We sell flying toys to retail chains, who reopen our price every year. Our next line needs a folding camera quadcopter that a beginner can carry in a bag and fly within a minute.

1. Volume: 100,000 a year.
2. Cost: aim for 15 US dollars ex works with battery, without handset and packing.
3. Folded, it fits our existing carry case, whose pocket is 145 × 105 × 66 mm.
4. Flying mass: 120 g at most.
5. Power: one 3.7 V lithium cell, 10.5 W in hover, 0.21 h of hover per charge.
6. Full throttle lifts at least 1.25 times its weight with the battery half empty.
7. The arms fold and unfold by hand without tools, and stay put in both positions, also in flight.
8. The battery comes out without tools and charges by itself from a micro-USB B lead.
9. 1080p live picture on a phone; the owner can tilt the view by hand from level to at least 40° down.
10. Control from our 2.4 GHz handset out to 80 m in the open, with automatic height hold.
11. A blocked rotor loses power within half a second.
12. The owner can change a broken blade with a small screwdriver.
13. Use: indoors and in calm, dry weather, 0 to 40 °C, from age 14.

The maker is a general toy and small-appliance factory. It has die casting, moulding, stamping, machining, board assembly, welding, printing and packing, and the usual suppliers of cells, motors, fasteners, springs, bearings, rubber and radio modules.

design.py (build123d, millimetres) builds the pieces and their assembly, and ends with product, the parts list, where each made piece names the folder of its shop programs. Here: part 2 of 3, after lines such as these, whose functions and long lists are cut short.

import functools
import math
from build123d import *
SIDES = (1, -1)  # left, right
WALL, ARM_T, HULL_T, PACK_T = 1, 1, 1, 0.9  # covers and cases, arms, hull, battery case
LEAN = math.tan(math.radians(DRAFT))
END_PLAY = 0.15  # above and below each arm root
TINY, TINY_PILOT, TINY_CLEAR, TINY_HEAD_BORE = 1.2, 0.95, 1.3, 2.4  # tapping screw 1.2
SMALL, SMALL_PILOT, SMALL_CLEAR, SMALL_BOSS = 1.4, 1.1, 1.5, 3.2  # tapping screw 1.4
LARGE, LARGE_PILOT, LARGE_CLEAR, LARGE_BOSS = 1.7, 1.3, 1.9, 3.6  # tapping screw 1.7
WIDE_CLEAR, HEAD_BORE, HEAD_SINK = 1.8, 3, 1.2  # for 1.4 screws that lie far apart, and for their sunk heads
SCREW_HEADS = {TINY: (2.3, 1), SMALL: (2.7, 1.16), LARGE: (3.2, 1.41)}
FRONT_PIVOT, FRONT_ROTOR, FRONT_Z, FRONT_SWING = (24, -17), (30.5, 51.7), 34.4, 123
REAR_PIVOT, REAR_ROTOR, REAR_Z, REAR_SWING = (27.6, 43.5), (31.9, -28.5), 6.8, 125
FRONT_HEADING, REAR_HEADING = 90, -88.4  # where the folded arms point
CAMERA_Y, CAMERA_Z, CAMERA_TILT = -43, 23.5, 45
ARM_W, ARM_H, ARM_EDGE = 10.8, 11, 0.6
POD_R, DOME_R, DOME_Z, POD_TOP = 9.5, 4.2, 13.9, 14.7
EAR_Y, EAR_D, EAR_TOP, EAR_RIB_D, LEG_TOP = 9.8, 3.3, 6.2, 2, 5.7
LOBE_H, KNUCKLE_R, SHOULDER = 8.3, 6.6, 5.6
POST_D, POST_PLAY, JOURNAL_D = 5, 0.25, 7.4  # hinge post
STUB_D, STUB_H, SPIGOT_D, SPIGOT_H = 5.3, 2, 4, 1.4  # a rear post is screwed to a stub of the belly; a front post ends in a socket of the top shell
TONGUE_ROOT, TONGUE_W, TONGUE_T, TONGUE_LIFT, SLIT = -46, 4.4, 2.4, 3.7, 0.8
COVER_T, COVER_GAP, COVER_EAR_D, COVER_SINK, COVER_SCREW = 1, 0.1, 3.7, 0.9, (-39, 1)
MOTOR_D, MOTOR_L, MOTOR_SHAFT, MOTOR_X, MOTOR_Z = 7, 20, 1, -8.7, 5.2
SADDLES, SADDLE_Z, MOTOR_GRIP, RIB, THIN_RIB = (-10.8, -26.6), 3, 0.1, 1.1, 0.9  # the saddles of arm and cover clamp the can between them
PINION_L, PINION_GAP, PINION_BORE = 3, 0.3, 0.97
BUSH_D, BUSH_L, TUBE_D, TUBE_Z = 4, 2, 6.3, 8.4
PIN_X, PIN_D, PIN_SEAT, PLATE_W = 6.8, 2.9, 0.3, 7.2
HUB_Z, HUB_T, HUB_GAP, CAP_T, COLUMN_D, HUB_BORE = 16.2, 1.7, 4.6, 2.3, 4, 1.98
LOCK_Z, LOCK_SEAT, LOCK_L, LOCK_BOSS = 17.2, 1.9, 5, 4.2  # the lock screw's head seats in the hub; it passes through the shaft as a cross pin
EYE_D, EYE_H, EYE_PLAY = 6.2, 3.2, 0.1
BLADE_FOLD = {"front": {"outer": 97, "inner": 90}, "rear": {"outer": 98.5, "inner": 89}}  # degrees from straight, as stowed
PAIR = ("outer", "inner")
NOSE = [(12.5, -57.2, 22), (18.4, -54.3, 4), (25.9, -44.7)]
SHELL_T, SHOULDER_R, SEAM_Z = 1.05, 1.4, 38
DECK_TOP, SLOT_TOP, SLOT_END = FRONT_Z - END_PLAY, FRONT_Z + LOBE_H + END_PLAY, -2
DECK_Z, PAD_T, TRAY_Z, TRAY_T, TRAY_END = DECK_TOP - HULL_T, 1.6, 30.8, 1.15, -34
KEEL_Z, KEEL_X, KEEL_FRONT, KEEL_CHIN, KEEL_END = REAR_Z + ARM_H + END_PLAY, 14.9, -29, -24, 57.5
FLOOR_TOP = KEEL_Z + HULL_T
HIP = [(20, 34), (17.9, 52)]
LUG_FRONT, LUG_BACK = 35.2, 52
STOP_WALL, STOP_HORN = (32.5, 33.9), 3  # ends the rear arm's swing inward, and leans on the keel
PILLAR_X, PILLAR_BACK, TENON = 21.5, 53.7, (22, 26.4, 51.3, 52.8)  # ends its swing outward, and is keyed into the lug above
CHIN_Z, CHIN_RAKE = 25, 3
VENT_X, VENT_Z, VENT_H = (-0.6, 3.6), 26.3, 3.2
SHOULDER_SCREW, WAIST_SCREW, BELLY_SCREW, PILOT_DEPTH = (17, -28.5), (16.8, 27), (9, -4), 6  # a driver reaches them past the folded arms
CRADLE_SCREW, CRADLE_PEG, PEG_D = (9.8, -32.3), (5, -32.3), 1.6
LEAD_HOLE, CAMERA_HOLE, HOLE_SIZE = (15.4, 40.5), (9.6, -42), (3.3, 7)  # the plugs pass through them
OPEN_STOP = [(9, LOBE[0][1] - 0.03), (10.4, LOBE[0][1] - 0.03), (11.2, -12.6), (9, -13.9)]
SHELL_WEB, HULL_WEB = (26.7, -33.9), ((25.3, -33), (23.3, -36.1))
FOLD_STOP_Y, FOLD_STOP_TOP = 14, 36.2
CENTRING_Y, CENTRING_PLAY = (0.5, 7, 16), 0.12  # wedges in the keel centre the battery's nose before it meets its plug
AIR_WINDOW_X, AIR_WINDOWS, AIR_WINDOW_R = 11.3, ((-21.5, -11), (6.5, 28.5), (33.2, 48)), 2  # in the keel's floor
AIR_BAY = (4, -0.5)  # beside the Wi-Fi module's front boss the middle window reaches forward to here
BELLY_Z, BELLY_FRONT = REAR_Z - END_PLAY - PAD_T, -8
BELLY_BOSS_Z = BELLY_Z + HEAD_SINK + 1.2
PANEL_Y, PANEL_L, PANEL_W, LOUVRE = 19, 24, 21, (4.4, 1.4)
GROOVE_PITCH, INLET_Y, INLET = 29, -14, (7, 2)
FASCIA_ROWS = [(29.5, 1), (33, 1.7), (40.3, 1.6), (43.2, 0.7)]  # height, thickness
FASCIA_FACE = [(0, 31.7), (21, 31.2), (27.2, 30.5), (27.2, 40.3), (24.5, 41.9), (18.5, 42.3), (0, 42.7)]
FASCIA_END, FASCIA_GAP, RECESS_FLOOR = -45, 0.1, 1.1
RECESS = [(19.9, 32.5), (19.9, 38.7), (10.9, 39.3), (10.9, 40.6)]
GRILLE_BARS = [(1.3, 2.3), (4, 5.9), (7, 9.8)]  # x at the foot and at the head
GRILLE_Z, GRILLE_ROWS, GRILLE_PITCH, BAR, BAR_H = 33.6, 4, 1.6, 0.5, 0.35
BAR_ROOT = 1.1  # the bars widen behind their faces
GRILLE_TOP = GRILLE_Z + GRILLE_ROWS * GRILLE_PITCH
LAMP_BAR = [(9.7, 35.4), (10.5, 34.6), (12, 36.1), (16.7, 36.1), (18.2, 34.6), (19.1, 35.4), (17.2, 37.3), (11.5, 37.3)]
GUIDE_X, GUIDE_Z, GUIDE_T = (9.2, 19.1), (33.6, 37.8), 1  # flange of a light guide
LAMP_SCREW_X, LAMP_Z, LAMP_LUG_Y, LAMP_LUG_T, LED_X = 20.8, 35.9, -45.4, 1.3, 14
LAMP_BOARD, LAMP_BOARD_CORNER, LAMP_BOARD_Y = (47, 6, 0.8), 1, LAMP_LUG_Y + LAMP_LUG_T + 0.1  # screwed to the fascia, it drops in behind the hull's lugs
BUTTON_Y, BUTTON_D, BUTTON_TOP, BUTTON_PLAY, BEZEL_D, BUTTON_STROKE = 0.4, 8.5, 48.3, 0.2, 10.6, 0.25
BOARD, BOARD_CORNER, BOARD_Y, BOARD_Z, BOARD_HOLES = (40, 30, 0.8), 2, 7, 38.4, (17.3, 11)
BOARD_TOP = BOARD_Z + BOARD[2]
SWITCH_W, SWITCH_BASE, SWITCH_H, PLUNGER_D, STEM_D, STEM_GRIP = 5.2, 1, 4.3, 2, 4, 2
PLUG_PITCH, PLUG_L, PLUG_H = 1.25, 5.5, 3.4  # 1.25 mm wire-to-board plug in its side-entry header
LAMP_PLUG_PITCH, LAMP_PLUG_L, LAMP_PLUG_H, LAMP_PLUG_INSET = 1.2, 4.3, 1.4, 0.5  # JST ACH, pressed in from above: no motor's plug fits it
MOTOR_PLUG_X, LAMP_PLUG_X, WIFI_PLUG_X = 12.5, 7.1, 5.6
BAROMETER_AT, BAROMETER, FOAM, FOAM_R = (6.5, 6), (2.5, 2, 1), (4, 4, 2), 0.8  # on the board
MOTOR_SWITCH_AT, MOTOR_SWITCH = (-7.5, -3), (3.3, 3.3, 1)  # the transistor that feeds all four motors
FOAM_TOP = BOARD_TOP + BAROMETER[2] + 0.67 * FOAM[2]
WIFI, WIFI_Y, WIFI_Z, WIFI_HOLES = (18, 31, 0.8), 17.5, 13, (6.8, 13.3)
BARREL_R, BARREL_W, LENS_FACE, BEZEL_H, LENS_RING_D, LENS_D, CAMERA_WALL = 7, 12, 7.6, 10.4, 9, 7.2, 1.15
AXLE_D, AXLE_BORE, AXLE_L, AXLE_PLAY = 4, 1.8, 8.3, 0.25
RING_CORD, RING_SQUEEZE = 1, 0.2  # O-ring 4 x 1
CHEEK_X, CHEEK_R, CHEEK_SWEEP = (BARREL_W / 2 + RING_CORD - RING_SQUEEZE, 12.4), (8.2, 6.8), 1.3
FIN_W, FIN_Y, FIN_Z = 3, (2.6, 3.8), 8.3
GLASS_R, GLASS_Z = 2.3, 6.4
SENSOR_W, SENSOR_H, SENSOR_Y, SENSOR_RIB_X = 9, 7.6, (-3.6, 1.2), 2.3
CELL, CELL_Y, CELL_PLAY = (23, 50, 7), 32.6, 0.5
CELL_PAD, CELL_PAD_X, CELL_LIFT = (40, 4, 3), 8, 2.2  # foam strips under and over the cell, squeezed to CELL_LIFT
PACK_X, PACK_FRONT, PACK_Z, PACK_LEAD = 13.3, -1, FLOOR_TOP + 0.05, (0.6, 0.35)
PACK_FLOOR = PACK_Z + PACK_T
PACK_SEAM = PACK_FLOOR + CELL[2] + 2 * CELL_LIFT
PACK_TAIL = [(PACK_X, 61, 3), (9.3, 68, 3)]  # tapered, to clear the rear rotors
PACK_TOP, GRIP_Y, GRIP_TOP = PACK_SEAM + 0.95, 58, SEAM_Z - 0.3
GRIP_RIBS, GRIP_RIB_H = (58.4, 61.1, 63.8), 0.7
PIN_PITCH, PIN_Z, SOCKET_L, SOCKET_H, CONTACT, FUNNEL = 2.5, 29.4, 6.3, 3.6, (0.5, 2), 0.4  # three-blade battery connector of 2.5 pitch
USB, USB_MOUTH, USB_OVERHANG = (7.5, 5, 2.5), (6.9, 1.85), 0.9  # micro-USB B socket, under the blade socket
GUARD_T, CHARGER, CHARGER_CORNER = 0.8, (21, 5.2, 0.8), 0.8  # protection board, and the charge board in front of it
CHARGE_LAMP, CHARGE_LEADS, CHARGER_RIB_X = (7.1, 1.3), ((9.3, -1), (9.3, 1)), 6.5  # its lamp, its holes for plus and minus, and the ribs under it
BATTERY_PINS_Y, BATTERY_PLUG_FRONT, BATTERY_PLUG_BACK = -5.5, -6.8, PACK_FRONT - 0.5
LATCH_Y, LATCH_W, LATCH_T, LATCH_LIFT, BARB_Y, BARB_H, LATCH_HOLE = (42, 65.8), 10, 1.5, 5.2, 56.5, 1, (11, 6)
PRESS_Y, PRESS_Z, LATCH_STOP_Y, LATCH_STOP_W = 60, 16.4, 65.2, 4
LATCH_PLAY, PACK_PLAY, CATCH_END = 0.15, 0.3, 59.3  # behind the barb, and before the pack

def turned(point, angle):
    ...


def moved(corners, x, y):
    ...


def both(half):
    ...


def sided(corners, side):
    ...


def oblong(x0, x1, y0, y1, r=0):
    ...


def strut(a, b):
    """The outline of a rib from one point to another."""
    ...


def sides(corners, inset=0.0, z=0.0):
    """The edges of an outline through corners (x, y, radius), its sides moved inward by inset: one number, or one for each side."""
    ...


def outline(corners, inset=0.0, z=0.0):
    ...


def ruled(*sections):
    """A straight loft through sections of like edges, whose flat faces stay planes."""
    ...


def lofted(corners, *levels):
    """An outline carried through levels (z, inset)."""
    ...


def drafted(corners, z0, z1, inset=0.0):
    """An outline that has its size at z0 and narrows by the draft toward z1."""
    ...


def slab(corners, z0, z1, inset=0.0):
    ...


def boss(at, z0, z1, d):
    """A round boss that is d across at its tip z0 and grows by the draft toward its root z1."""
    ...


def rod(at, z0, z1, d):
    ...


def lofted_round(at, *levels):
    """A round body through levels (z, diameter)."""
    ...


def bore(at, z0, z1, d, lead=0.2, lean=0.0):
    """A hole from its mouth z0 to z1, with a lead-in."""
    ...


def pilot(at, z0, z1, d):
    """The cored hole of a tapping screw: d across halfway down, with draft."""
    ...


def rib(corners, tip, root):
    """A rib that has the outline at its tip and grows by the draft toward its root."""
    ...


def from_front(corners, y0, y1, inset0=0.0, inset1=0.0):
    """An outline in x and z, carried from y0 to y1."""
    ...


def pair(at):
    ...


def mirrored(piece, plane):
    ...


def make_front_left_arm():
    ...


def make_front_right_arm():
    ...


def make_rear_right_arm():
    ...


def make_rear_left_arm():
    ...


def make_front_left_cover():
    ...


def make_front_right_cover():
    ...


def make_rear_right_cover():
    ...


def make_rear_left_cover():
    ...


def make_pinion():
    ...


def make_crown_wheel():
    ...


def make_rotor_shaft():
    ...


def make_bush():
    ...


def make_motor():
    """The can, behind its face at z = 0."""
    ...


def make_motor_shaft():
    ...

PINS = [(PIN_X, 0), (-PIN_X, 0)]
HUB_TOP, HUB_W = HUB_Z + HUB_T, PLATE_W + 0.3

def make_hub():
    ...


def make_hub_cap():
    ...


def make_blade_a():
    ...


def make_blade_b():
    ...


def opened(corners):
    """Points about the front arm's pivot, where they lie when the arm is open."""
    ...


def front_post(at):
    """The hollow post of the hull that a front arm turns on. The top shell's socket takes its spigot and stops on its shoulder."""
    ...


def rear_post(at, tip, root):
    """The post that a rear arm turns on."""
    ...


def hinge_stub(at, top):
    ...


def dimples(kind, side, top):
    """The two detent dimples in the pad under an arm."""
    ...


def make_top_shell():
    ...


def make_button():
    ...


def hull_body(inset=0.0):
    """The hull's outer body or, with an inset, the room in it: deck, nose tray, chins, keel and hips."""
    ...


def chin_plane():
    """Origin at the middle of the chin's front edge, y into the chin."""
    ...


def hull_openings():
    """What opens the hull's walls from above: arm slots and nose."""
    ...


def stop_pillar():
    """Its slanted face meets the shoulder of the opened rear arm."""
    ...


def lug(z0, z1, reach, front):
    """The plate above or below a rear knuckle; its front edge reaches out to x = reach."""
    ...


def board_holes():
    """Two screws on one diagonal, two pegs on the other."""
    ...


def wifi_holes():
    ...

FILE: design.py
@functools.cache
def make_hull():
    screws, pegs = (moved(spots, 0, BOARD_Y) for spots in board_holes())
    wifi, tray_top = moved(wifi_holes(), 0, WIFI_Y), TRAY_Z + TRAY_T
    vent = chin_plane() * slab(oblong(*VENT_X, 0, CHIN_RAKE + 0.7), VENT_Z, VENT_Z + VENT_H)
    lug_plan, boss_r = oblong(LAMP_SCREW_X - 3.2, LAMP_SCREW_X + 5, LAMP_LUG_Y, LAMP_LUG_Y + LAMP_LUG_T), SMALL_BOSS / 2 + 0.03
    lamp_lug = lofted(lug_plan, (CHIN_Z + 0.6, (CHIN_Z - LAMP_Z) * LEAN), (LAMP_Z + 1.4, 0), (LAMP_Z + 2, 0.3)) & hull_body(HULL_T / 2)
    lamp_lug -= from_front(moved(both([(boss_r, -boss_r), (boss_r + 0.06, 1.2), (boss_r + 0.5, 2.1)]), LAMP_SCREW_X, LAMP_Z), LAMP_LUG_Y - 1, LAMP_LUG_Y + 2)
    catch = lofted(oblong(-LATCH_HOLE[0] / 2 - 3, LATCH_HOLE[0] / 2 + 3, KEEL_END - 3, CATCH_END), (KEEL_Z, 0), (FLOOR_TOP - 0.4, 0), (FLOOR_TOP, 0.6))
    nose, knee, tail = CENTRING_Y
    wedge = [(PACK_X + CENTRING_PLAY, nose), (KEEL_X - 0.7, nose), (KEEL_X - 0.7, tail), (KEEL_X - 0.8, tail), (PACK_X + CENTRING_PLAY, knee)]
    with BuildPart() as piece:
        add([hull_body(), lug(KEEL_Z, FLOOR_TOP, HIP[0][0] + 1, LUG_FRONT), catch])
        add(hull_body(HULL_T), mode=Mode.SUBTRACT)
        add([*hull_openings(), vent, vent.mirror(Plane.YZ)], mode=Mode.SUBTRACT)
        # front hinge pads and posts, the stops for the folded and the opened front arms, and the rear hinge posts
        add([*(rod(at, DECK_TOP - PAD_T, DECK_TOP, 2 * KNUCKLE_R) for at in pair(FRONT_PIVOT)), *(front_post(at) for at in pair(FRONT_PIVOT)),
             *(slab(sided(oblong(BOARD_HOLES[0] + 2, FRONT_ROTOR[0] - ARM_W / 2, FOLD_STOP_Y - 1.2, FOLD_STOP_Y + 1.2), side), DECK_Z, FOLD_STOP_TOP) for side in SIDES),
             *(rib(sided(plan, side), top, DECK_TOP - 0.1) for plan, top in ((strut(*HULL_WEB), SEAM_Z - 0.2), (opened(OPEN_STOP), SEAM_Z - 0.1)) for side in SIDES),
             *(rear_post(at, REAR_Z - END_PLAY + STUB_H, KEEL_Z) for at in pair(REAR_PIVOT))])
        # a rest under and before the battery plug, which takes the push of the pack and of the button off the board
        add([rib(strut((0, AIR_WINDOWS[0][1] + 0.3), (0, end)), top, FLOOR_TOP) for end, top in ((PACK_FRONT - 3.5, PIN_Z - SOCKET_H / 2 - 0.2), (BATTERY_PLUG_FRONT - 0.2, PIN_Z + 1))])
        # lugs for the fascia, wedges and stops for the battery, cups that locate the top shell, and bosses for cradle, belly, Wi-Fi module and flight board
        add([lamp_lug, lamp_lug.mirror(Plane.YZ), *(rib(sided(wedge, side), PACK_SEAM, FLOOR_TOP) for side in SIDES),
             *(rod(at, DECK_TOP, DECK_TOP + 1, SMALL_BOSS + 2) - bore(at, DECK_TOP + 1, DECK_TOP, SMALL_BOSS + 0.15, 0.3) for at in pair(WAIST_SCREW)),
             *(boss(at, TRAY_Z + PILOT_DEPTH - 0.5, tray_top, LARGE_BOSS) for at in pair(CRADLE_SCREW)),
             *(rib(sided(oblong(KEEL_X - 3.4, KEEL_X - 0.7, PACK_FRONT - PACK_PLAY - RIB, PACK_FRONT - PACK_PLAY), side), PACK_SEAM - 5, KEEL_Z + 0.5) for side in SIDES),
             *(boss(at, BELLY_BOSS_Z, KEEL_Z, SMALL_BOSS) for at in pair(BELLY_SCREW)),
             *(boss(at, WIFI_Z + WIFI[2], KEEL_Z, SMALL_BOSS) for at in wifi),
             *(boss(at, BOARD_Z, DECK_TOP, SMALL_BOSS) for at in screws + pegs),
             *(boss(at, BOARD_TOP + 0.4, BOARD_Z, SMALL) for at in pegs)])
        # detent dimples, the cores of the front posts, and screw holes
        add([*(cut for side in SIDES for cut in dimples("front", side, DECK_TOP)),
             *(lofted_round(at, (DECK_TOP - PAD_T, POST_D - 1.8), (SLOT_TOP - 0.5, POST_D - 2.4)) for at in pair(FRONT_PIVOT)),
             *(pilot(spot, z, KEEL_Z, SMALL_PILOT) for at, z in ((BELLY_SCREW, BELLY_BOSS_Z), (REAR_PIVOT, REAR_Z - END_PLAY + STUB_H)) for spot in pair(at)),
             *(slab(sided(oblong(*TENON), side), KEEL_Z, FLOOR_TOP, -0.1) for side in SIDES),
             *(pilot(at, WIFI_Z + WIFI[2], KEEL_Z, SMALL_PILOT) for at in wifi),
             *(pilot(at, BOARD_Z, DECK_TOP, SMALL_PILOT) for at in screws),
             *(pilot(at, TRAY_Z, TRAY_Z + PILOT_DEPTH - 1.5, LARGE_PILOT) for at in pair(CRADLE_SCREW)),
             *(rod(at, TRAY_Z, tray_top, PEG_D + 0.1) for at in pair(CRADLE_PEG)),
             *(rod(spot, DECK_Z, DECK_TOP, WIDE_CLEAR) for at in (SHOULDER_SCREW, WAIST_SCREW) for spot in pair(at))], mode=Mode.SUBTRACT)
        # cable ways, air windows, the latch hole, and the window whose ends stop the camera's fin
        way = oblong(-HOLE_SIZE[0] / 2, HOLE_SIZE[0] / 2, -HOLE_SIZE[1] / 2, HOLE_SIZE[1] / 2, 0.8)
        add([*(slab(moved(way, *at), KEEL_Z, FLOOR_TOP) for at in pair(LEAD_HOLE)), slab(moved(way, *CAMERA_HOLE), TRAY_Z, tray_top),
             *(slab(oblong(-AIR_WINDOW_X, AIR_WINDOW_X, *span, AIR_WINDOW_R), KEEL_Z, FLOOR_TOP) for span in AIR_WINDOWS),
             slab(oblong(-AIR_WINDOW_X, *AIR_BAY, AIR_WINDOWS[1][1], AIR_WINDOW_R), KEEL_Z, FLOOR_TOP),
             slab(oblong(-LATCH_HOLE[0] / 2, LATCH_HOLE[0] / 2, BARB_Y + LATCH_PLAY - LATCH_HOLE[1], BARB_Y + LATCH_PLAY, 0.5), KEEL_Z, FLOOR_TOP),
             slab(oblong(-FIN_W / 2 - 0.4, FIN_W / 2 + 0.4, CAMERA_Y + turned((FIN_Y[0], FIN_Z), CAMERA_TILT)[0] - 0.02, CAMERA_Y + FIN_Y[1] + 0.02), TRAY_Z, tray_top)], mode=Mode.SUBTRACT)
    return piece.part


def belly_body(inset=0.0):
    x, rake = KEEL_X - 0.22, (BELLY_FRONT - KEEL_CHIN) / (KEEL_Z - BELLY_Z)
    levels = [(BELLY_Z + inset, 1.2 - inset * 0.5), (BELLY_Z + 1.2 + inset * 0.5, 0.15), (KEEL_Z + bool(inset), 0)]
    return ruled(*(sides(oblong(-x + pull + inset, x - pull - inset, KEEL_CHIN + (KEEL_Z - z) * rake + inset * math.hypot(1, rake), LUG_BACK + 0.6 - pull - inset), 0, z) for z, pull in levels))


def hip_openings():
    return [drafted(sided(oblong(KEEL_X - 2.5, KEEL_X + 1, STOP_WALL[1] - 0.4, LUG_BACK - 0.8), side), KEEL_Z + 1, BELLY_Z + PAD_T) for side in SIDES]


@functools.cache
def make_belly():
    pad = BELLY_Z + PAD_T
    folded = REAR_ROTOR[0] - ARM_W / 2 - (STOP_WALL[1] - REAR_ROTOR[1]) * math.tan(math.radians(90 + REAR_HEADING)) - 0.1
    with BuildPart() as piece:
        add(belly_body())
        add(belly_body(WALL), mode=Mode.SUBTRACT)
        add(lug(BELLY_Z, pad, REAR_PIVOT[0] - 2.2, STOP_WALL[0] - 0.18))
        add(hip_openings(), mode=Mode.SUBTRACT)
        # the walls of the hinge pocket stop the rear arm at both ends
        for side, at in zip(SIDES, pair(REAR_PIVOT)):
            wall, pillar = sided(oblong(KEEL_X - 1.3, folded, *STOP_WALL), side), sided(stop_pillar(), side)
            add([rib(wall, KEEL_Z, pad), slab(sided(oblong(KEEL_X - 0.1, KEEL_X + 2.4, *STOP_WALL), side), KEEL_Z, KEEL_Z + STOP_HORN),
                 rib(pillar, KEEL_Z, pad), slab(pillar, BELLY_Z, pad, -0.18), lofted(sided(oblong(*TENON), side), (KEEL_Z, 0), (FLOOR_TOP - 0.3, 0), (FLOOR_TOP, 0.2)), hinge_stub(at, pad)])
            add([*dimples("rear", side, pad), rod(at, BELLY_Z, BELLY_Z + HEAD_SINK, HEAD_BORE), rod(at, BELLY_Z, pad + STUB_H, WIDE_CLEAR)], mode=Mode.SUBTRACT)
        for at in pair(BELLY_SCREW):
            add(rod(at, BELLY_Z, BELLY_BOSS_Z, HEAD_BORE + 2.2))
            add([rod(at, BELLY_Z, BELLY_Z + HEAD_SINK, HEAD_BORE), rod(at, BELLY_Z, BELLY_BOSS_Z, WIDE_CLEAR)], mode=Mode.SUBTRACT)
        # sunk panel with cooling slots for the Wi-Fi module, a groove before and behind it, and an air inlet in the ramp
        with BuildSketch(Plane.XY.offset(BELLY_Z)):
            with Locations((0, PANEL_Y)):
                RectangleRounded(PANEL_W, PANEL_L, 1.5)
                with GridLocations(0, GROOVE_PITCH, 1, 2):
                    SlotOverall(PANEL_W + 4, 1)
        extrude(amount=0.2, mode=Mode.SUBTRACT)
        with BuildSketch(Plane.XY.offset(BELLY_Z)):
            with Locations((0, INLET_Y)):
                SlotOverall(*INLET)
        extrude(amount=KEEL_Z - BELLY_Z, mode=Mode.SUBTRACT)
        with BuildSketch(Plane.XY.offset(BELLY_Z)):
            with Locations((0, PANEL_Y)):
                with GridLocations(6, 3, 3, 6):
                    SlotOverall(*LOUVRE)
        extrude(amount=WALL, mode=Mode.SUBTRACT)
    return piece.part


# ---- Nose
NOSE_PLAN = both([*NOSE[:-1], (NOSE[-1][0] + 3.75, NOSE[-1][1] + 4.8)])


def nose_prism(outset):
    return slab(NOSE_PLAN, 25, 50, -FASCIA_GAP - outset)


def grille_cell(left, right, low, high, grow):
    """The field between two bars and two heights."""
    x = lambda bar, z: bar[0] + (bar[1] - bar[0]) * (z - GRILLE_Z) / (GRILLE_TOP - GRILLE_Z)
    low, high = low - grow, high + grow
    return [(x(left, low) - grow, low), (x(right, low) + grow, low), (x(right, high) + grow, high), (x(left, high) - grow, high)]


@functools.cache
def make_fascia():
    bars = [(-a, -b) for a, b in reversed(GRILLE_BARS)] + GRILLE_BARS
    rows = [GRILLE_Z + k * GRILLE_PITCH for k in range(GRILLE_ROWS + 1)]
    cells = [(*flanks, *heights) for flanks in zip(bars, bars[1:]) for heights in zip(rows, rows[1:])]
    with BuildPart() as recess:
        add(from_front(both(RECESS), -62, -50, 0, 0.2))
        add(nose_prism(RECESS_FLOOR), mode=Mode.SUBTRACT)
    with BuildPart() as grille:
        add(from_front(grille_cell(bars[0], bars[-1], GRILLE_Z, GRILLE_TOP, BAR / 2), -62, -50))
        add([from_front(grille_cell(*cell, -BAR / 2), -62, -50) for cell in cells], mode=Mode.SUBTRACT)
        add(nose_prism(RECESS_FLOOR + BAR_H), mode=Mode.INTERSECT)
    with BuildPart() as piece:
        add(lofted(NOSE_PLAN, *((z, -FASCIA_GAP - t) for z, t in FASCIA_ROWS)))
        add(from_front(both(FASCIA_FACE), FASCIA_END, -62, 0, 0.25), mode=Mode.INTERSECT)
        add(recess.part, mode=Mode.SUBTRACT)
        add(grille.part)
        add([nose_prism(0), *(from_front(grille_cell(*cell, -BAR_ROOT / 2), -62, -50) for cell in cells)], mode=Mode.SUBTRACT)
        add([from_front(sided(LAMP_BAR, side), -60, -52, -0.15, -0.02) for side in SIDES], mode=Mode.SUBTRACT)
        for x in (LAMP_SCREW_X, -LAMP_SCREW_X):
            add((Plane.XZ * boss((x, LAMP_Z), -LAMP_BOARD_Y, 56, SMALL_BOSS)) & nose_prism(0.5))
            add(Plane.XZ * pilot((x, LAMP_Z), -LAMP_BOARD_Y, -LAMP_BOARD_Y + 4.8, SMALL_PILOT), mode=Mode.SUBTRACT)
    return piece.part


@functools.cache
def make_left_light_guide():
    with BuildPart() as flange:
        add(from_front(oblong(*GUIDE_X, *GUIDE_Z, 0.5), -52, -60, 0, 0.1))
        add(nose_prism(0), mode=Mode.INTERSECT)
    with BuildPart() as piece:
        add(from_front(LAMP_BAR, -52, -60, 0, 0.1))
        add(nose_prism(RECESS_FLOOR + 0.3), mode=Mode.INTERSECT)
        add(flange.part)
        add(nose_prism(-GUIDE_T), mode=Mode.SUBTRACT)
    return piece.part


def make_right_light_guide():
    return mirrored(make_left_light_guide(), Plane.YZ)


# ---- Camera: the origin lies on the tilt axis
def along_x(shape):
    return Plane.YZ * shape


def camera_body(inset=0.0):
    """Barrel and bezel; both narrow away from the seam at y = 0."""
    half = BARREL_W / 2 - inset
    with BuildPart() as shape:
        add(along_x(rod((0, 0), -BARREL_W, BARREL_W, 2 * (BARREL_R - inset))))
        add(from_front(oblong(-half + 0.4, half - 0.4, inset - BEZEL_H / 2, BEZEL_H / 2 - inset, 2.5 - inset), -1, inset - LENS_FACE + 0.3, 0, 0.1))
        add(slab(both([(half - 0.15, -12), (half, 0), (half - 0.15, 12)]), -12, 12), mode=Mode.INTERSECT)
    return shape.part


@functools.cache
def camera_housing():
    with BuildPart() as shape:
        add(camera_body())
        add(along_x(rod((0, 0), -AXLE_L, AXLE_L, AXLE_D)))  # hollow stub axles
        add([camera_body(CAMERA_WALL), along_x(rod((0, 0), -AXLE_L, AXLE_L, AXLE_BORE))], mode=Mode.SUBTRACT)
    return shape.part


def make_camera_front():
    with BuildPart() as piece:
        add(camera_housing())
        split(bisect_by=Plane.XZ, keep=Keep.TOP)
        add(Plane.XZ * rod((0, 0), LENS_FACE - 0.5, LENS_FACE, LENS_RING_D))
        # four stepped ribs key the sensor block and give it a shoulder
        seat, wall = SENSOR_H / 2, BARREL_R - CAMERA_WALL / 2
        step = [(0, seat + 0.3), (-0.6, seat), (SENSOR_Y[0], seat - 0.01), (SENSOR_Y[0], 2), (-wall, 2), (-wall, wall), (0, wall)]
        ribs = [along_x(slab(step, x - RIB / 2, x + RIB / 2)) & camera_body(CAMERA_WALL / 2) for x in (SENSOR_RIB_X, -SENSOR_RIB_X)]
        add([*ribs, *(one.mirror(Plane.XY) for one in ribs)])
        add(Plane.XZ * bore((0, 0), LENS_FACE, -SENSOR_Y[0], LENS_D + 0.1, 0.3), mode=Mode.SUBTRACT)
    return piece.part

def make_camera_back():
    with BuildPart() as piece:
        add(camera_housing())
        split(bisect_by=Plane.XZ, keep=Keep.BOTTOM)
        # fin that ends the tilt, and two ribs that press the sensor against its shoulder
        with BuildSketch(Plane.YZ):
            front, back = FIN_Y
            Polygon((0, BARREL_R - 0.5), (back, BARREL_R - 1.6), (back, FIN_Z), (front, FIN_Z), (front, BARREL_R + 0.1), (0, BARREL_R + 0.1), align=None)
        extrude(amount=FIN_W / 2, both=True)
        for x in (SENSOR_RIB_X, -SENSOR_RIB_X):
            add(from_front(oblong(x - RIB / 2, x + RIB / 2, -2, 2), SENSOR_Y[1] - 0.03, BARREL_R - 0.6, 0, -0.07))
    return piece.part


def make_camera_module():
    """Sensor block and lens barrel; it looks along z."""
    r = LENS_D / 2
    with BuildPart() as piece:
        add(slab(oblong(-SENSOR_W / 2, SENSOR_W / 2, -SENSOR_H / 2, SENSOR_H / 2, 1.6), -SENSOR_Y[1], -SENSOR_Y[0]))
        with BuildSketch(Plane.XZ):
            Polygon((0, -SENSOR_Y[0]), (r, -SENSOR_Y[0]), (r, LENS_FACE - 0.3), (3.1, LENS_FACE - 0.3), (3.1, LENS_FACE - 0.5), (2.7, LENS_FACE - 0.5), (2.7, LENS_FACE - 0.7),
                    (GLASS_R, LENS_FACE - 0.7), (GLASS_R, GLASS_Z), (0, GLASS_Z), align=None)
        revolve(axis=Axis.Z)
    return piece.part


def make_lens():
    with BuildPart() as piece:
        with BuildSketch(Plane.XZ):
            with BuildLine():
                Polyline((0, GLASS_Z + 1), (0, GLASS_Z), (GLASS_R, GLASS_Z), (GLASS_R, GLASS_Z + 0.4))
                TangentArc((0, GLASS_Z + 1), (GLASS_R, GLASS_Z + 0.4), tangent=(1, 0))
            make_face()
        revolve(axis=Axis.Z)
    return piece.part


CRADLE_TOP = TRAY_Z - CAMERA_Z


def cheek(inset=0.0):
    """The left cheek: round below the axis, with draft above it."""
    sections = []
    for x, r, way in ((CHEEK_X[0] + inset, CHEEK_R[0] - inset, 1), (CHEEK_X[1] - inset, CHEEK_R[1] - inset, -1)):
        top = CRADLE_TOP + bool(inset)
        at = lambda y, z: Vector(x - way * LEAN * z, y + CHEEK_SWEEP * (way < 0), z)
        rim = [at(r, 0), at(r + top * LEAN, top), at(-r - top * LEAN, top), at(-r, 0)]
        sections.append(Wire([*(Edge.make_line(a, b) for a, b in zip(rim, rim[1:])), Edge.make_three_point_arc(rim[-1], at(0, -r), rim[0])]))
    return Solid.make_loft(sections, ruled=True)


def axle_slot():
    r = (AXLE_D + AXLE_PLAY) / 2
    with BuildPart() as shape:
        with BuildSketch(Plane.YZ):
            Circle(r)
            Polygon((-r, 0), (r, 0), (r + 0.15, CRADLE_TOP + 1), (-r - 0.15, CRADLE_TOP + 1), align=None)
        extrude(amount=AXLE_L + 0.5, both=True)
    return shape.part


def make_cradle():
    screws, pegs = (moved(pair(at), 0, -CAMERA_Y) for at in (CRADLE_SCREW, CRADLE_PEG))
    with BuildPart() as piece:
        add(cheek())
        add(cheek(CAMERA_WALL), mode=Mode.SUBTRACT)
        mirror(about=Plane.YZ)
        add(slab(oblong(-CHEEK_X[1] + 0.1, CHEEK_X[1] - 0.1, CHEEK_R[0] - 0.6, screws[0][1] + 2.2, 0.5), CRADLE_TOP - CAMERA_WALL, CRADLE_TOP))
        add(axle_slot(), mode=Mode.SUBTRACT)
        add([lofted_round(at, (CRADLE_TOP, PEG_D), (CRADLE_TOP + TRAY_T - 0.3, PEG_D - 0.03), (CRADLE_TOP + TRAY_T, PEG_D - 0.6)) for at in pegs])
        for at in screws:
            add(rod(at, 0, CRADLE_TOP, LARGE_CLEAR), mode=Mode.SUBTRACT)
    return piece.part


def make_friction_ring():
    with BuildPart() as piece:
        Torus((AXLE_D + RING_CORD) / 2, RING_CORD / 2)
    return piece.part


# ---- Battery
PACK_PLAN = both([(PACK_X, PACK_FRONT, 1.5), *PACK_TAIL])
GUARD_Y = PACK_FRONT + SOCKET_L  # the protection board stands here
USB_Z, SOCKET_W = PIN_Z - (SOCKET_H + USB[2]) / 2 - 0.1, 3 * PIN_PITCH
CHARGER_Y, CHARGER_Z = GUARD_Y - CHARGER[1] / 2 - 0.05, USB_Z - USB[2] / 2 - CHARGER[2]  # the blade socket holds it down on its ribs


def pack_notch():
    """The opening for the blade socket and the USB socket under it."""
    return drafted(oblong(-SOCKET_W / 2 - 0.2, SOCKET_W / 2 + 0.2, PACK_FRONT - 1, PACK_FRONT + 2), PACK_SEAM + 1, USB_Z - USB[2] / 2 - 0.1)


def pack_lead(z, way):
    """The chamfer of the pack's nose, on its top (1) or bottom (-1)."""
    long, high = PACK_LEAD
    return along_x(slab([(PACK_FRONT + long, z), (PACK_FRONT - long, z - 2 * way * high), (PACK_FRONT - long, z)], -2 * PACK_X, 2 * PACK_X))


def make_battery_tray():
    (root, tip), half, back = LATCH_Y, LATCH_W / 2, CELL_Y + CELL[1] / 2 + CELL_PLAY
    (flank, bend, _), (end_x, end_y, _) = PACK_TAIL
    with BuildPart() as piece:
        add(drafted(PACK_PLAN, PACK_SEAM, PACK_Z))
        add(drafted(PACK_PLAN, PACK_SEAM, PACK_FLOOR, PACK_T), mode=Mode.SUBTRACT)
        add([pack_notch(), pack_lead(PACK_Z, -1)], mode=Mode.SUBTRACT)
        for side in SIDES:
            # a wall between protection board and cell, a rib that slots that board, a rib under the charge board, and a wall behind the cell
            add(rib(sided(moved(oblong(half, PACK_X - 0.7, 0, THIN_RIB), 0, GUARD_Y + GUARD_T + 0.15), side), USB_Z, PACK_FLOOR))
            add(rib(sided(oblong(PACK_X - 2.6, PACK_X - 0.7, GUARD_Y - 0.15 - RIB, GUARD_Y - 0.15), side), PIN_Z - 2, PACK_FLOOR))
            add(rib(moved(oblong(-THIN_RIB / 2, THIN_RIB / 2, PACK_FRONT + 0.7, GUARD_Y - 0.15), side * CHARGER_RIB_X, 0), CHARGER_Z, PACK_FLOOR))
            add(rib(sided(oblong(half + SLIT + 0.3, PACK_X - 0.7, back, back + THIN_RIB), side), PIN_Z - 2, PACK_FLOOR))
            # finger ribs on the flanks of the tail
            for y in GRIP_RIBS:
                x = flank + (end_x - flank) * max(y - bend, 0) / (end_y - bend)
                add(drafted(sided([(x - 0.8, y), (x + GRIP_RIB_H, y), (x + GRIP_RIB_H, y + 1.2), (x - 0.8, y + 1.5)], side), PACK_SEAM, PACK_Z + 1))
        # the latch: a thick tongue on a band across the floor, with its barb and its ribbed pad
        add([slab(oblong(0.7 - PACK_X, PACK_X - 0.7, root - 4, root), PACK_FLOOR, PACK_Z + LATCH_T), slab(oblong(-half, half, root, tip), PACK_FLOOR, PACK_Z + LATCH_T)])
        with BuildSketch(Plane.XY.offset(PACK_Z)):
            add(Face(outline(oblong(-half - SLIT, half + SLIT, root, tip + SLIT, 0.35))))
            add(Face(outline(oblong(-half, half, root - 1, tip))), mode=Mode.SUBTRACT)
        extrude(amount=PACK_T, mode=Mode.SUBTRACT)
        with BuildSketch(Plane.YZ):
            Polygon((BARB_Y - 4.8, PACK_Z), (BARB_Y - 1, PACK_Z - BARB_H), (BARB_Y, PACK_Z - BARB_H), (BARB_Y, PACK_Z), align=None)
        extrude(amount=half - 0.5, both=True)
        pad = oblong(-half, half, PRESS_Y, tip)
        add(drafted(pad, PACK_Z, PRESS_Z))
        add(drafted(pad, PACK_Z + LATCH_T, PRESS_Z + WALL, WALL), mode=Mode.SUBTRACT)
        with Locations((0, (PRESS_Y + tip) / 2, PRESS_Z)):
            with GridLocations(0, 2, 1, 3):
                Box(LATCH_W - 2, 0.9, 0.7)
    return piece.part


def make_battery_lid():
    grip = both([(PACK_X - 0.05, GRIP_Y, 1.5), *((x - 0.05, y - 0.05, r) for x, y, r in PACK_TAIL)])
    reach = LATCH_STOP_Y + RIB / 2 - LATCH_Y[0]
    with BuildPart() as piece:
        add(slab(PACK_PLAN, PACK_SEAM, PACK_TOP))
        add(pack_lead(PACK_TOP, 1), mode=Mode.SUBTRACT)
        add(drafted(grip, PACK_TOP, GRIP_TOP))
        add(drafted(grip, PACK_SEAM, GRIP_TOP - PACK_T, PACK_T), mode=Mode.SUBTRACT)
        # the window over the charge lamp, and the stop over the latch's pad
        with Locations((CHARGE_LAMP[0], CHARGER_Y + CHARGE_LAMP[1], PACK_TOP)):
            Hole(0.75)
        add(rib(strut(*pair((LATCH_STOP_W / 2, LATCH_STOP_Y))), PACK_Z + LATCH_T + reach * math.tan(math.radians(LATCH_LIFT)) + 0.02, GRIP_TOP - PACK_T))
        # tongues that locate the lid in the tray
        for side in SIDES:
            for y in (12, 44):
                add(slab(sided(moved(oblong(-PACK_T, 0, y, y + 6), PACK_X - PACK_T - 0.05, 0), side), PACK_SEAM - 0.8, PACK_SEAM))
    return piece.part


def make_cell():
    with BuildPart() as piece:
        Box(*CELL, align=(Align.CENTER, Align.CENTER, Align.MIN))
        fillet(piece.edges().filter_by(Axis.Y), 2)
    return piece.part


def make_protection_board():
    with BuildPart() as piece:
        add(slab(oblong(1.3 - PACK_X, PACK_X - 1.3, GUARD_Y, GUARD_Y + GUARD_T), PACK_FLOOR, PACK_SEAM - 0.1))
        add(slab(oblong(-SOCKET_W / 2, SOCKET_W / 2, PACK_FRONT, GUARD_Y), PIN_Z - SOCKET_H / 2, PIN_Z + SOCKET_H / 2))
        for k in (-1, 0, 1):
            slot = moved(oblong(-CONTACT[0] / 2 - 0.04, CONTACT[0] / 2 + 0.04, -CONTACT[1] / 2 - 0.2, CONTACT[1] / 2 + 0.2), k * PIN_PITCH, PIN_Z)
            add(Plane.XZ * lofted(slot, (-PACK_FRONT, -FUNNEL), (-PACK_FRONT - 2 * FUNNEL, 0), (1 - GUARD_Y, 0)), mode=Mode.SUBTRACT)
    return piece.part


def make_charge_board():
    with BuildPart() as piece:
        with BuildSketch():
            RectangleRounded(*CHARGER[:2], CHARGER_CORNER)
        extrude(amount=CHARGER[2])
    return piece.part


def make_usb_socket():
    (x, z), mouth = (size / 2 for size in USB_MOUTH), CHARGER_Y - CHARGER[1] / 2 - USB_OVERHANG
    with BuildPart() as piece:
        with Locations((0, mouth + USB[1] / 2, USB_Z)):
            Box(*USB)
        add(from_front(moved(both([(x - 0.75, -z), (x, 0.75 - z), (x, z)]), 0, USB_Z), mouth, mouth + 3.5), mode=Mode.SUBTRACT)
        add(slab(oblong(-2.5, 2.5, mouth + 0.8, mouth + 3.5), USB_Z, USB_Z + 0.6))  # its contact tongue
    return piece.part


# ---- Boards and what stands on them
def make_battery_plug():
    with BuildPart() as piece:
        add(slab(oblong(-SOCKET_W / 2, SOCKET_W / 2, BATTERY_PLUG_FRONT, BATTERY_PLUG_BACK), PIN_Z - SOCKET_H / 2, BOARD_Z))
        with Locations((0, BATTERY_PLUG_BACK + 2.2, PIN_Z)):
            with GridLocations(PIN_PITCH, 0, 3, 1):
                Box(CONTACT[0], 4.4, CONTACT[1])
        chamfer(piece.edges().group_by(Axis.Y)[-1], 0.15)
    return piece.part


def make_flight_board():
    with BuildPart() as piece:
        with BuildSketch():
            RectangleRounded(*BOARD[:2], BOARD_CORNER)
            with Locations(*board_holes()[0], *board_holes()[1]):
                Circle(WIDE_CLEAR / 2, mode=Mode.SUBTRACT)
        extrude(amount=BOARD[2])
    return piece.part


def make_lamp_board():
    with BuildPart() as piece:
        with BuildSketch():
            RectangleRounded(*LAMP_BOARD[:2], LAMP_BOARD_CORNER)
            with Locations(*pair((LAMP_SCREW_X, 0))):
                Circle(WIDE_CLEAR / 2, mode=Mode.SUBTRACT)
        extrude(amount=LAMP_BOARD[2])
    return piece.part


def make_plug(ways, pitch=PLUG_PITCH, long=PLUG_L, high=PLUG_H):
    """Header and plug; the leads leave toward +y from y = 0."""
    w = (ways - 1) * pitch + 3
    with BuildPart() as piece:
        add(slab(oblong(-w / 2, w / 2, -long, -1), 0, high))
        add(slab(oblong(0.4 - w / 2, w / 2 - 0.4, -1, 0), 0.4, high - 0.4))
        add(slab(oblong(-0.5, 0.5, -1, 0), high - 0.4, high))  # key
    return piece.part


def make_switch():
    with BuildPart() as piece:
        add(slab(oblong(-SWITCH_W / 2, SWITCH_W / 2, -SWITCH_W / 2, SWITCH_W / 2, 0.8), 0, SWITCH_BASE))
        add(rod((0, 0), SWITCH_BASE - 0.5 - BUTTON_STROKE, SWITCH_BASE, PLUNGER_D + 0.1), mode=Mode.SUBTRACT)
    return piece.part


def make_switch_plunger():
    with BuildPart() as piece:
        add(rod((0, 0), SWITCH_BASE - 0.5, SWITCH_H, PLUNGER_D))
    return piece.part


def block(size):
    with BuildPart() as piece:
        Box(*size, align=(Align.CENTER, Align.CENTER, Align.MIN))
    return piece.part


def foam_pad(size):
    with BuildPart() as piece:
        with BuildSketch():
            RectangleRounded(*size[:2], FOAM_R)
        extrude(amount=size[2])
    return piece.part


def make_barometer_pad():
    return foam_pad(FOAM)


def make_cell_pad():
    return foam_pad(CELL_PAD)


def make_wifi_module():
    with BuildPart() as piece:
        with BuildSketch():
            RectangleRounded(*WIFI[:2], 1)
            with Locations(*wifi_holes()):
                Circle(WIDE_CLEAR / 2, mode=Mode.SUBTRACT)
        extrude(amount=WIFI[2])
        add(slab(oblong(-6.5, 6.5, -9, 2), -1.8, 0))  # shield can
        add(slab(oblong(-4, 4, 3.5, 10.5), -1, 0))  # video chip
        add(slab(oblong(-3, 3, -WIFI[1] / 2, 4 - WIFI[1] / 2), WIFI[2], WIFI[2] + 2))  # camera socket
        add(slab(oblong(0, 7, WIFI[1] / 2 - 4, WIFI[1] / 2), WIFI[2], WIFI[2] + 2.5))  # supply and serial socket
    return piece.part


def make_screw(d, length):
    head, high = SCREW_HEADS[d]
    with BuildPart() as piece:
        with BuildSketch(Plane.XZ):
            Polygon((0, -length), (0.15, -length), (d / 2, 0.8 * d - length), (d / 2, 0), (head / 2, 0), (head / 2, 0.58 * high), (0.35 * head, high), (0, high), align=None)
        revolve(axis=Axis.Z)
        with BuildSketch(Plane.XY.offset(high)):
            Rectangle(0.55 * head, 0.35)
            Rectangle(0.35, 0.55 * head)
        extrude(amount=-0.6 * high, mode=Mode.SUBTRACT)
    return piece.part


# ---- Places
# name: kind, side, 1 if drawn as is or -1 if mirrored, the way the rotor turns (1: anticlockwise from above)
ARMS = {"front left": ("front", 1, 1, -1), "front right": ("front", -1, -1, 1), "rear left": ("rear", 1, -1, 1), "rear right": ("rear", -1, 1, -1)}
UP = Rot(180, 0, 0)  # a screw that is driven upward


def arm_place(name):
    kind, side = ARMS[name][:2]
    (x, y), z, heading = (FRONT_ROTOR, FRONT_Z, FRONT_HEADING) if kind == "front" else (REAR_ROTOR, REAR_Z, REAR_HEADING)
    return Location((side * x, y, z), heading if side > 0 else 180 - heading)


def hub_place(name):
    """The hub lies across the body, its +x pin on the outer side."""
    return Location(arm_place(name).position, 0 if ARMS[name][1] > 0 else 180)


def lock_place(name):
    """Hub and shaft lie with the lock screw on the side of the stowed blades."""
    return Location(arm_place(name).position, 0 if ARMS[name][0] == "front" else 180)


def blade_turn(name, which):
    """The stowed blade's angle from straight: both lie back along the arm."""
    return ARMS[name][3] * BLADE_FOLD[ARMS[name][0]][which] * (1 if which == "outer" else -1)


def blade_place(name, which):
    return hub_place(name) * Rot(0, 0, 0 if which == "outer" else 180) * Location((PIN_X, 0, HUB_TOP + EYE_PLAY), blade_turn(name, which))


def motor_place(name):
    return arm_place(name) * Location((MOTOR_X, 0, MOTOR_Z), (0, 90, 0))


BLADES = {hand: [(name, which) for name in ARMS if ARMS[name][3] == way for which in PAIR] for hand, way in (("A", 1), ("B", -1))}
BODY_SCREWS = [(SHOULDER_SCREW, DECK_Z), (WAIST_SCREW, DECK_Z), (REAR_PIVOT, BELLY_Z + HEAD_SINK), (BELLY_SCREW, BELLY_Z + HEAD_SINK)]
CAMERA_PLACE, BOARD_PLACE = Location((0, CAMERA_Y, CAMERA_Z)), Location((0, BOARD_Y, BOARD_Z))
CHARGER_PLACE = Pos(0, CHARGER_Y, CHARGER_Z)
LAMP_BOARD_PLACE = Location((0, LAMP_BOARD_Y + LAMP_BOARD[2], LAMP_Z), (90, 0, 0))
# plugs on the flight board: x, and 1 at the rear edge or -1 at the front edge
PLUGS = {"front left": (MOTOR_PLUG_X, -1), "front right": (-MOTOR_PLUG_X, -1), "rear left": (MOTOR_PLUG_X, 1), "rear right": (-MOTOR_PLUG_X, 1), "lamps": (LAMP_PLUG_X, -1), "wifi": (WIFI_PLUG_X, 1)}


def on_board(x, y, z=0.0):
    return BOARD_PLACE * Pos(x, y, BOARD[2] + z)


def plug_place(name):
    x, edge = PLUGS[name]
    inset = LAMP_PLUG_INSET if name == "lamps" else 0
    return on_board(x, edge * (BOARD[1] / 2 - inset)) * Rot(0, 0, 0 if edge > 0 else 180)


if __name__ == "__main__":
    motor, motor_shaft, pinion, wheel, shaft, bush = make_motor(), make_motor_shaft(), make_pinion(), make_crown_wheel(), make_rotor_shaft(), make_bush()
    hub, cap, blade_a, blade_b, ring, plug = make_hub(), make_hub_cap(), make_blade_a(), make_blade_b(), make_friction_ring(), make_plug(2)
    short, hub_screw, long_screw, cradle_screw = make_screw(SMALL, 4), make_screw(SMALL, 5), make_screw(SMALL, 6), make_screw(LARGE, 5)
    lock_screw, cell_pad = make_screw(TINY, LOCK_L), make_cell_pad()
    assembly = Compound(children=[
        Location() * make_hull(),  # Hull-1
        Location() * make_top_shell(),  # Top shell-1
        Location() * make_belly(),  # Belly cover-1
        Location() * make_fascia(),  # Fascia-1
        Location() * make_left_light_guide(),  # Left light guide-1
        Location() * make_right_light_guide(),  # Right light guide-1
        Location((0, BUTTON_Y, 0)) * make_button(),  # Button-1
        arm_place("front left") * make_front_left_arm(),  # Front left arm-1
        arm_place("front right") * make_front_right_arm(),  # Front right arm-1
        arm_place("rear left") * make_rear_left_arm(),  # Rear left arm-1
        arm_place("rear right") * make_rear_right_arm(),  # Rear right arm-1
        arm_place("front left") * make_front_left_cover(),  # Front left cover-1
        arm_place("front right") * make_front_right_cover(),  # Front right cover-1
        arm_place("rear left") * make_rear_left_cover(),  # Rear left cover-1
        arm_place("rear right") * make_rear_right_cover(),  # Rear right cover-1
        *[motor_place(name) * motor for name in ARMS],  # Motor
        *[motor_place(name) * motor_shaft for name in ARMS],  # Motor shaft
        *[motor_place(name) * Pos(0, 0, PINION_GAP) * pinion for name in ARMS],  # Pinion
        *[arm_place(name) * wheel for name in ARMS],  # Crown wheel
        *[lock_place(name) * shaft for name in ARMS],  # Rotor shaft
        *[arm_place(name) * Pos(0, 0, z) * bush for name in ARMS for z in (TUBE_Z, POD_TOP - BUSH_L)],  # Bush
        *[arm_place(name) * Pos(x, ARMS[name][2] * y, COVER_SINK) * UP * short for name in ARMS for x, y in ((0, EAR_Y), (0, -EAR_Y), COVER_SCREW)],  # Cover screw
        *[lock_place(name) * hub for name in ARMS],  # Hub
        *[lock_place(name) * Location((0, -LOCK_SEAT, LOCK_Z), (90, 0, 0)) * lock_screw for name in ARMS],  # Lock screw
        *[hub_place(name) * cap for name in ARMS],  # Hub cap
        *[hub_place(name) * Pos(*at, HUB_Z) * UP * hub_screw for name in ARMS for at in PINS],  # Hub screw
        *[blade_place(*spot) * blade_a for spot in BLADES["A"]],  # Blade A
        *[blade_place(*spot) * blade_b for spot in BLADES["B"]],  # Blade B
        CAMERA_PLACE * make_cradle(),  # Camera cradle-1
        CAMERA_PLACE * make_camera_front(),  # Camera front-1
        CAMERA_PLACE * make_camera_back(),  # Camera back-1
        CAMERA_PLACE * Rot(90, 0, 0) * make_camera_module(),  # Camera module-1
        CAMERA_PLACE * Rot(90, 0, 0) * make_lens(),  # Lens-1
        *[CAMERA_PLACE * Location((side * (BARREL_W / 2 + CHEEK_X[0]) / 2, 0, 0), (0, 90, 0)) * ring for side in SIDES],  # Friction ring
        Location() * make_battery_tray(),  # Battery tray-1
        Location() * make_battery_lid(),  # Battery lid-1
        Location((0, CELL_Y, PACK_FLOOR + CELL_LIFT)) * make_cell(),  # Cell-1
        *[Location((side * CELL_PAD_X, CELL_Y, z), 90) * cell_pad for z in (PACK_FLOOR, PACK_SEAM - CELL_PAD[2]) for side in SIDES],  # Cell pad
        Location() * make_protection_board(),  # Protection board-1
        CHARGER_PLACE * make_charge_board(),  # Charge board-1
        Location() * make_usb_socket(),  # USB socket-1
        BOARD_PLACE * make_flight_board(),  # Flight board-1
        Location() * make_battery_plug(),  # Battery plug-1
        on_board(0, BUTTON_Y - BOARD_Y) * make_switch(),  # Power switch-1
        on_board(0, BUTTON_Y - BOARD_Y) * make_switch_plunger(),  # Switch plunger-1
        *[plug_place(name) * plug for name in ARMS],  # Lead plug
        plug_place("lamps") * make_plug(2, LAMP_PLUG_PITCH, LAMP_PLUG_L, LAMP_PLUG_H),  # Lamp plug-1
        plug_place("wifi") * make_plug(4),  # Wi-Fi plug-1
        on_board(*BAROMETER_AT) * block(BAROMETER),  # Barometer-1
        on_board(*MOTOR_SWITCH_AT) * block(MOTOR_SWITCH),  # Motor switch-1
        on_board(*BAROMETER_AT, FOAM_TOP - FOAM[2] - BOARD_TOP) * make_barometer_pad(),  # Barometer pad-1
        LAMP_BOARD_PLACE * make_lamp_board(),  # Lamp board-1
        Location((0, WIFI_Y, WIFI_Z)) * make_wifi_module(),  # Wi-Fi module-1
        *[on_board(*at) * short for at in board_holes()[0]],  # Board screw
        *[Pos(*at, WIFI_Z) * UP * short for at in moved(wifi_holes(), 0, WIFI_Y)],  # Board screw
        *[LAMP_BOARD_PLACE * Pos(*at) * UP * hub_screw for at in pair((LAMP_SCREW_X, 0))],  # Fascia screw
        *[Pos(*spot, z) * UP * long_screw for at, z in BODY_SCREWS for spot in pair(at)],  # Body screw
        *[Pos(*at, TRAY_Z - CAMERA_WALL) * UP * cradle_screw for at in pair(CRADLE_SCREW)],  # Cradle screw
    ])

    BLACK, GREY = "#303234 plastic", "#56585b plastic"
    MOULDED = {"Hull": ("ABS", BLACK), "Top shell": ("ABS", GREY), "Belly cover": ("ABS", BLACK), "Fascia": ("ABS", "#424446 plastic"), "Button": ("ABS", GREY),
               "Left light guide": ("PC", "white plastic"), "Right light guide": ("PC", "white plastic"),
               **{f"{name.capitalize()} {part}": ("ABS", BLACK) for name in ARMS for part in ("arm", "cover")},
               "Pinion": ("PA6", "white plastic"), "Crown wheel": ("acetal (POM)", "white plastic"),
               "Hub": ("ABS", BLACK), "Hub cap": ("ABS", BLACK), "Blade A": ("PP", GREY), "Blade B": ("PP", GREY),
               "Camera cradle": ("ABS", BLACK), "Camera front": ("ABS", BLACK), "Camera back": ("ABS", BLACK),
               "Battery tray": ("ABS", BLACK), "Battery lid": ("ABS", BLACK)}
    MADE = {**MOULDED, "Rotor shaft": ("stainless steel 420", "stainless steel"), "Flight board": ("FR4", "green plastic"), "Lamp board": ("FR4", "black plastic"),
            "Charge board": ("FR4", "green plastic"), "Barometer pad": ("foam", "black foam"), "Cell pad": ("foam", "black foam")}
    MOTOR = "coreless brushed DC motor 7 x 20, 3.7 V 1 A 0.8 ohm 48000 rpm, 1 mm knurled shaft, two clockwise and two anticlockwise"
    CAMERA = "1080p CMOS camera module with lens, 3.3 V 0.3 W"
    SWITCH = "tactile push switch 5.2 x 5.2 x 4.3, 1.6 N, 12 V 50 mA"
    # name: what is ordered, material, finish, grams
    UNITS = {"Motor": (MOTOR, "steel", "nickel steel", 3.25), "Motor shaft": (MOTOR, "steel", "steel", 0.14),
             "Bush": ("oiled sintered bronze bush 2 x 4 x 2", "sintered bronze", "bronze", 0.12),
             "Camera module": (CAMERA, "plastic", "black plastic", 0.7), "Lens": (CAMERA, "glass", "clear", 0.03),
             "Cell": ("lithium-polymer cell 702350, 3.7 V 700 mAh 15C", "aluminium", "aluminium", 14),
             "Protection board": ("1S protection board 3.7 V 8 A with thermistor and three-way blade socket", "FR4", "green plastic", 0.8),
             "USB socket": ("micro-USB B socket, right angle, 5 V 1.8 A", "steel", "steel", 0.25),
             "Battery plug": ("three-blade battery connector, 2.5 pitch, right angle, 8 A", "PA6", "black plastic", 0.5),
             "Power switch": (SWITCH, "steel", "steel", 0.06), "Switch plunger": (SWITCH, "PA6", "black plastic", 0.02),
             "Lead plug": ("keyed two-way connector, 1.25 pitch, header with plug, 2 A", "PA6", "white plastic", 0.1),
             "Lamp plug": ("keyed two-way connector JST ACH, 1.2 pitch, header with plug, 1 A", "PA6", "white plastic", 0.04),
             "Wi-Fi plug": ("keyed four-way connector, 1.25 pitch, header with plug, 2 A", "PA6", "white plastic", 0.15),
             "Barometer": ("barometric pressure sensor BMP280, 3 V", "steel", "steel", 0.01),
             "Motor switch": ("P-channel MOSFET 3.3 x 3.3, 20 V 12 A, 10 milliohm at 2.5 V on its gate", "plastic", "black plastic", 0.03),
             "Wi-Fi module": ("2.4 GHz Wi-Fi video module 3.7 V 0.9 W", "FR4", "green plastic", 1.9)}
    STANDARD = {"Cover screw": "TAPPING 1.4x4", "Board screw": "TAPPING 1.4x4", "Hub screw": "TAPPING 1.4x5", "Fascia screw": "TAPPING 1.4x5",
                "Lock screw": "TAPPING 1.2x5", "Body screw": "TAPPING 1.4x6", "Cradle screw": "TAPPING 1.7x5", "Friction ring": "ORING 4x1"}

    def copies(name, first, count):
        return [f"{name}-{first + k}" for k in range(count)]

    def spot(place, *point):
        return list((place * Pos(*point)).position)

    def way(place, *direction):
        return list((place * Pos(*direction)).position - place.position)

    def lead(body, place, *stations):
        """Points of a cable, each with its direction, given in a piece's own coordinates."""
        return [[body, spot(place, *point), way(place, *direction)] for point, direction in stations]

    def put(what, start, travel):
        return {"put": what if isinstance(what, list) else [what], "from": start, "travel": travel}

    ABOVE, BELOW, AHEAD, BEHIND = [0, 0, 1], [0, 0, -1], [0, -1, 0], [0, 1, 0]
    bodies = {"frame": ["Hull-1"], "button": ["Button-1", "Switch plunger-1"],
              "camera": ["Camera front-1", "Camera back-1", "Camera module-1", "Lens-1", *copies("Friction ring", 1, 2)],
              "battery": ["Battery tray-1", "Battery lid-1", "Cell-1", "Protection board-1", "Charge board-1", "USB socket-1", *copies("Cell pad", 1, 4)]}
    joins = [["Left light guide-1", "Fascia-1", "glue"], ["Right light guide-1", "Fascia-1", "glue"], ["Camera front-1", "Camera back-1", "glue"], ["Lens-1", "Camera module-1", "glue"],
             ["Battery lid-1", "Battery tray-1", "weld"],  # ultrasonic; the ridge that melts away is left out
             ["Button-1", "Switch plunger-1", "press"], ["USB socket-1", "Charge board-1", "solder"],
             # the foam pads are self-adhesive
             *[[pad, f"Battery {case}-1", "glue"] for case, first in (("tray", 1), ("lid", 3)) for pad in copies("Cell pad", first, 2)],
             *[["Cell-1", pad, "glue"] for pad in copies("Cell pad", 1, 2)], ["Barometer pad-1", "Top shell-1", "glue"],
             *[[part, "Flight board-1", "solder"] for part in ("Battery plug-1", "Power switch-1", "Wi-Fi plug-1", "Lamp plug-1", "Barometer-1", "Motor switch-1", *copies("Lead plug", 1, 4))]]
    joints = [{"name": "camera tilt", "type": "hinge", "on": "frame", "moves": "camera", "at": [0, CAMERA_Y, CAMERA_Z], "axis": [1, 0, 0], "range": [0, CAMERA_TILT], "holds_by": ["Friction ring-1", "Camera cradle-1"]},
              {"name": "power button", "type": "slide", "on": "frame", "moves": "button", "at": [0, BUTTON_Y, BUTTON_TOP], "axis": BELOW, "range": [0, BUTTON_STROKE], "holds_by": ["Switch plunger-1", "Power switch-1"]},
              {"name": "battery slide", "type": "slide", "on": "frame", "moves": "battery", "at": [0, CELL_Y, PIN_Z], "axis": BEHIND, "range": [0, CATCH_END - PACK_FRONT + 10], "comes_out": True, "after": {"battery latch": LATCH_LIFT}}]
    limbs = [{"name": "battery latch", "of": "Battery tray-1", "box": [[-LATCH_W / 2 - 0.2, LATCH_Y[0], PRESS_Z - 0.6], [LATCH_W / 2 + 0.2, LATCH_Y[1] + 0.2, PACK_Z + LATCH_T + 0.2]],
              "at": [0, LATCH_Y[0], PACK_Z + LATCH_T / 2], "axis": [1, 0, 0], "range": [0, LATCH_LIFT]}]
    stops = [{"joint": "camera tilt", "at": at, "between": ["Camera back-1", "Hull-1"]} for at in (0, CAMERA_TILT)]
    couples, followers, drives, cables, arm_steps, rotor_steps = [], [], [], [], {}, {}
    unfolded = {f"{name} fold": FRONT_SWING if ARMS[name][0] == "front" else REAR_SWING for name in ARMS}
    straight = {f"{name} {which} blade": -blade_turn(name, which) for name in ARMS for which in PAIR}
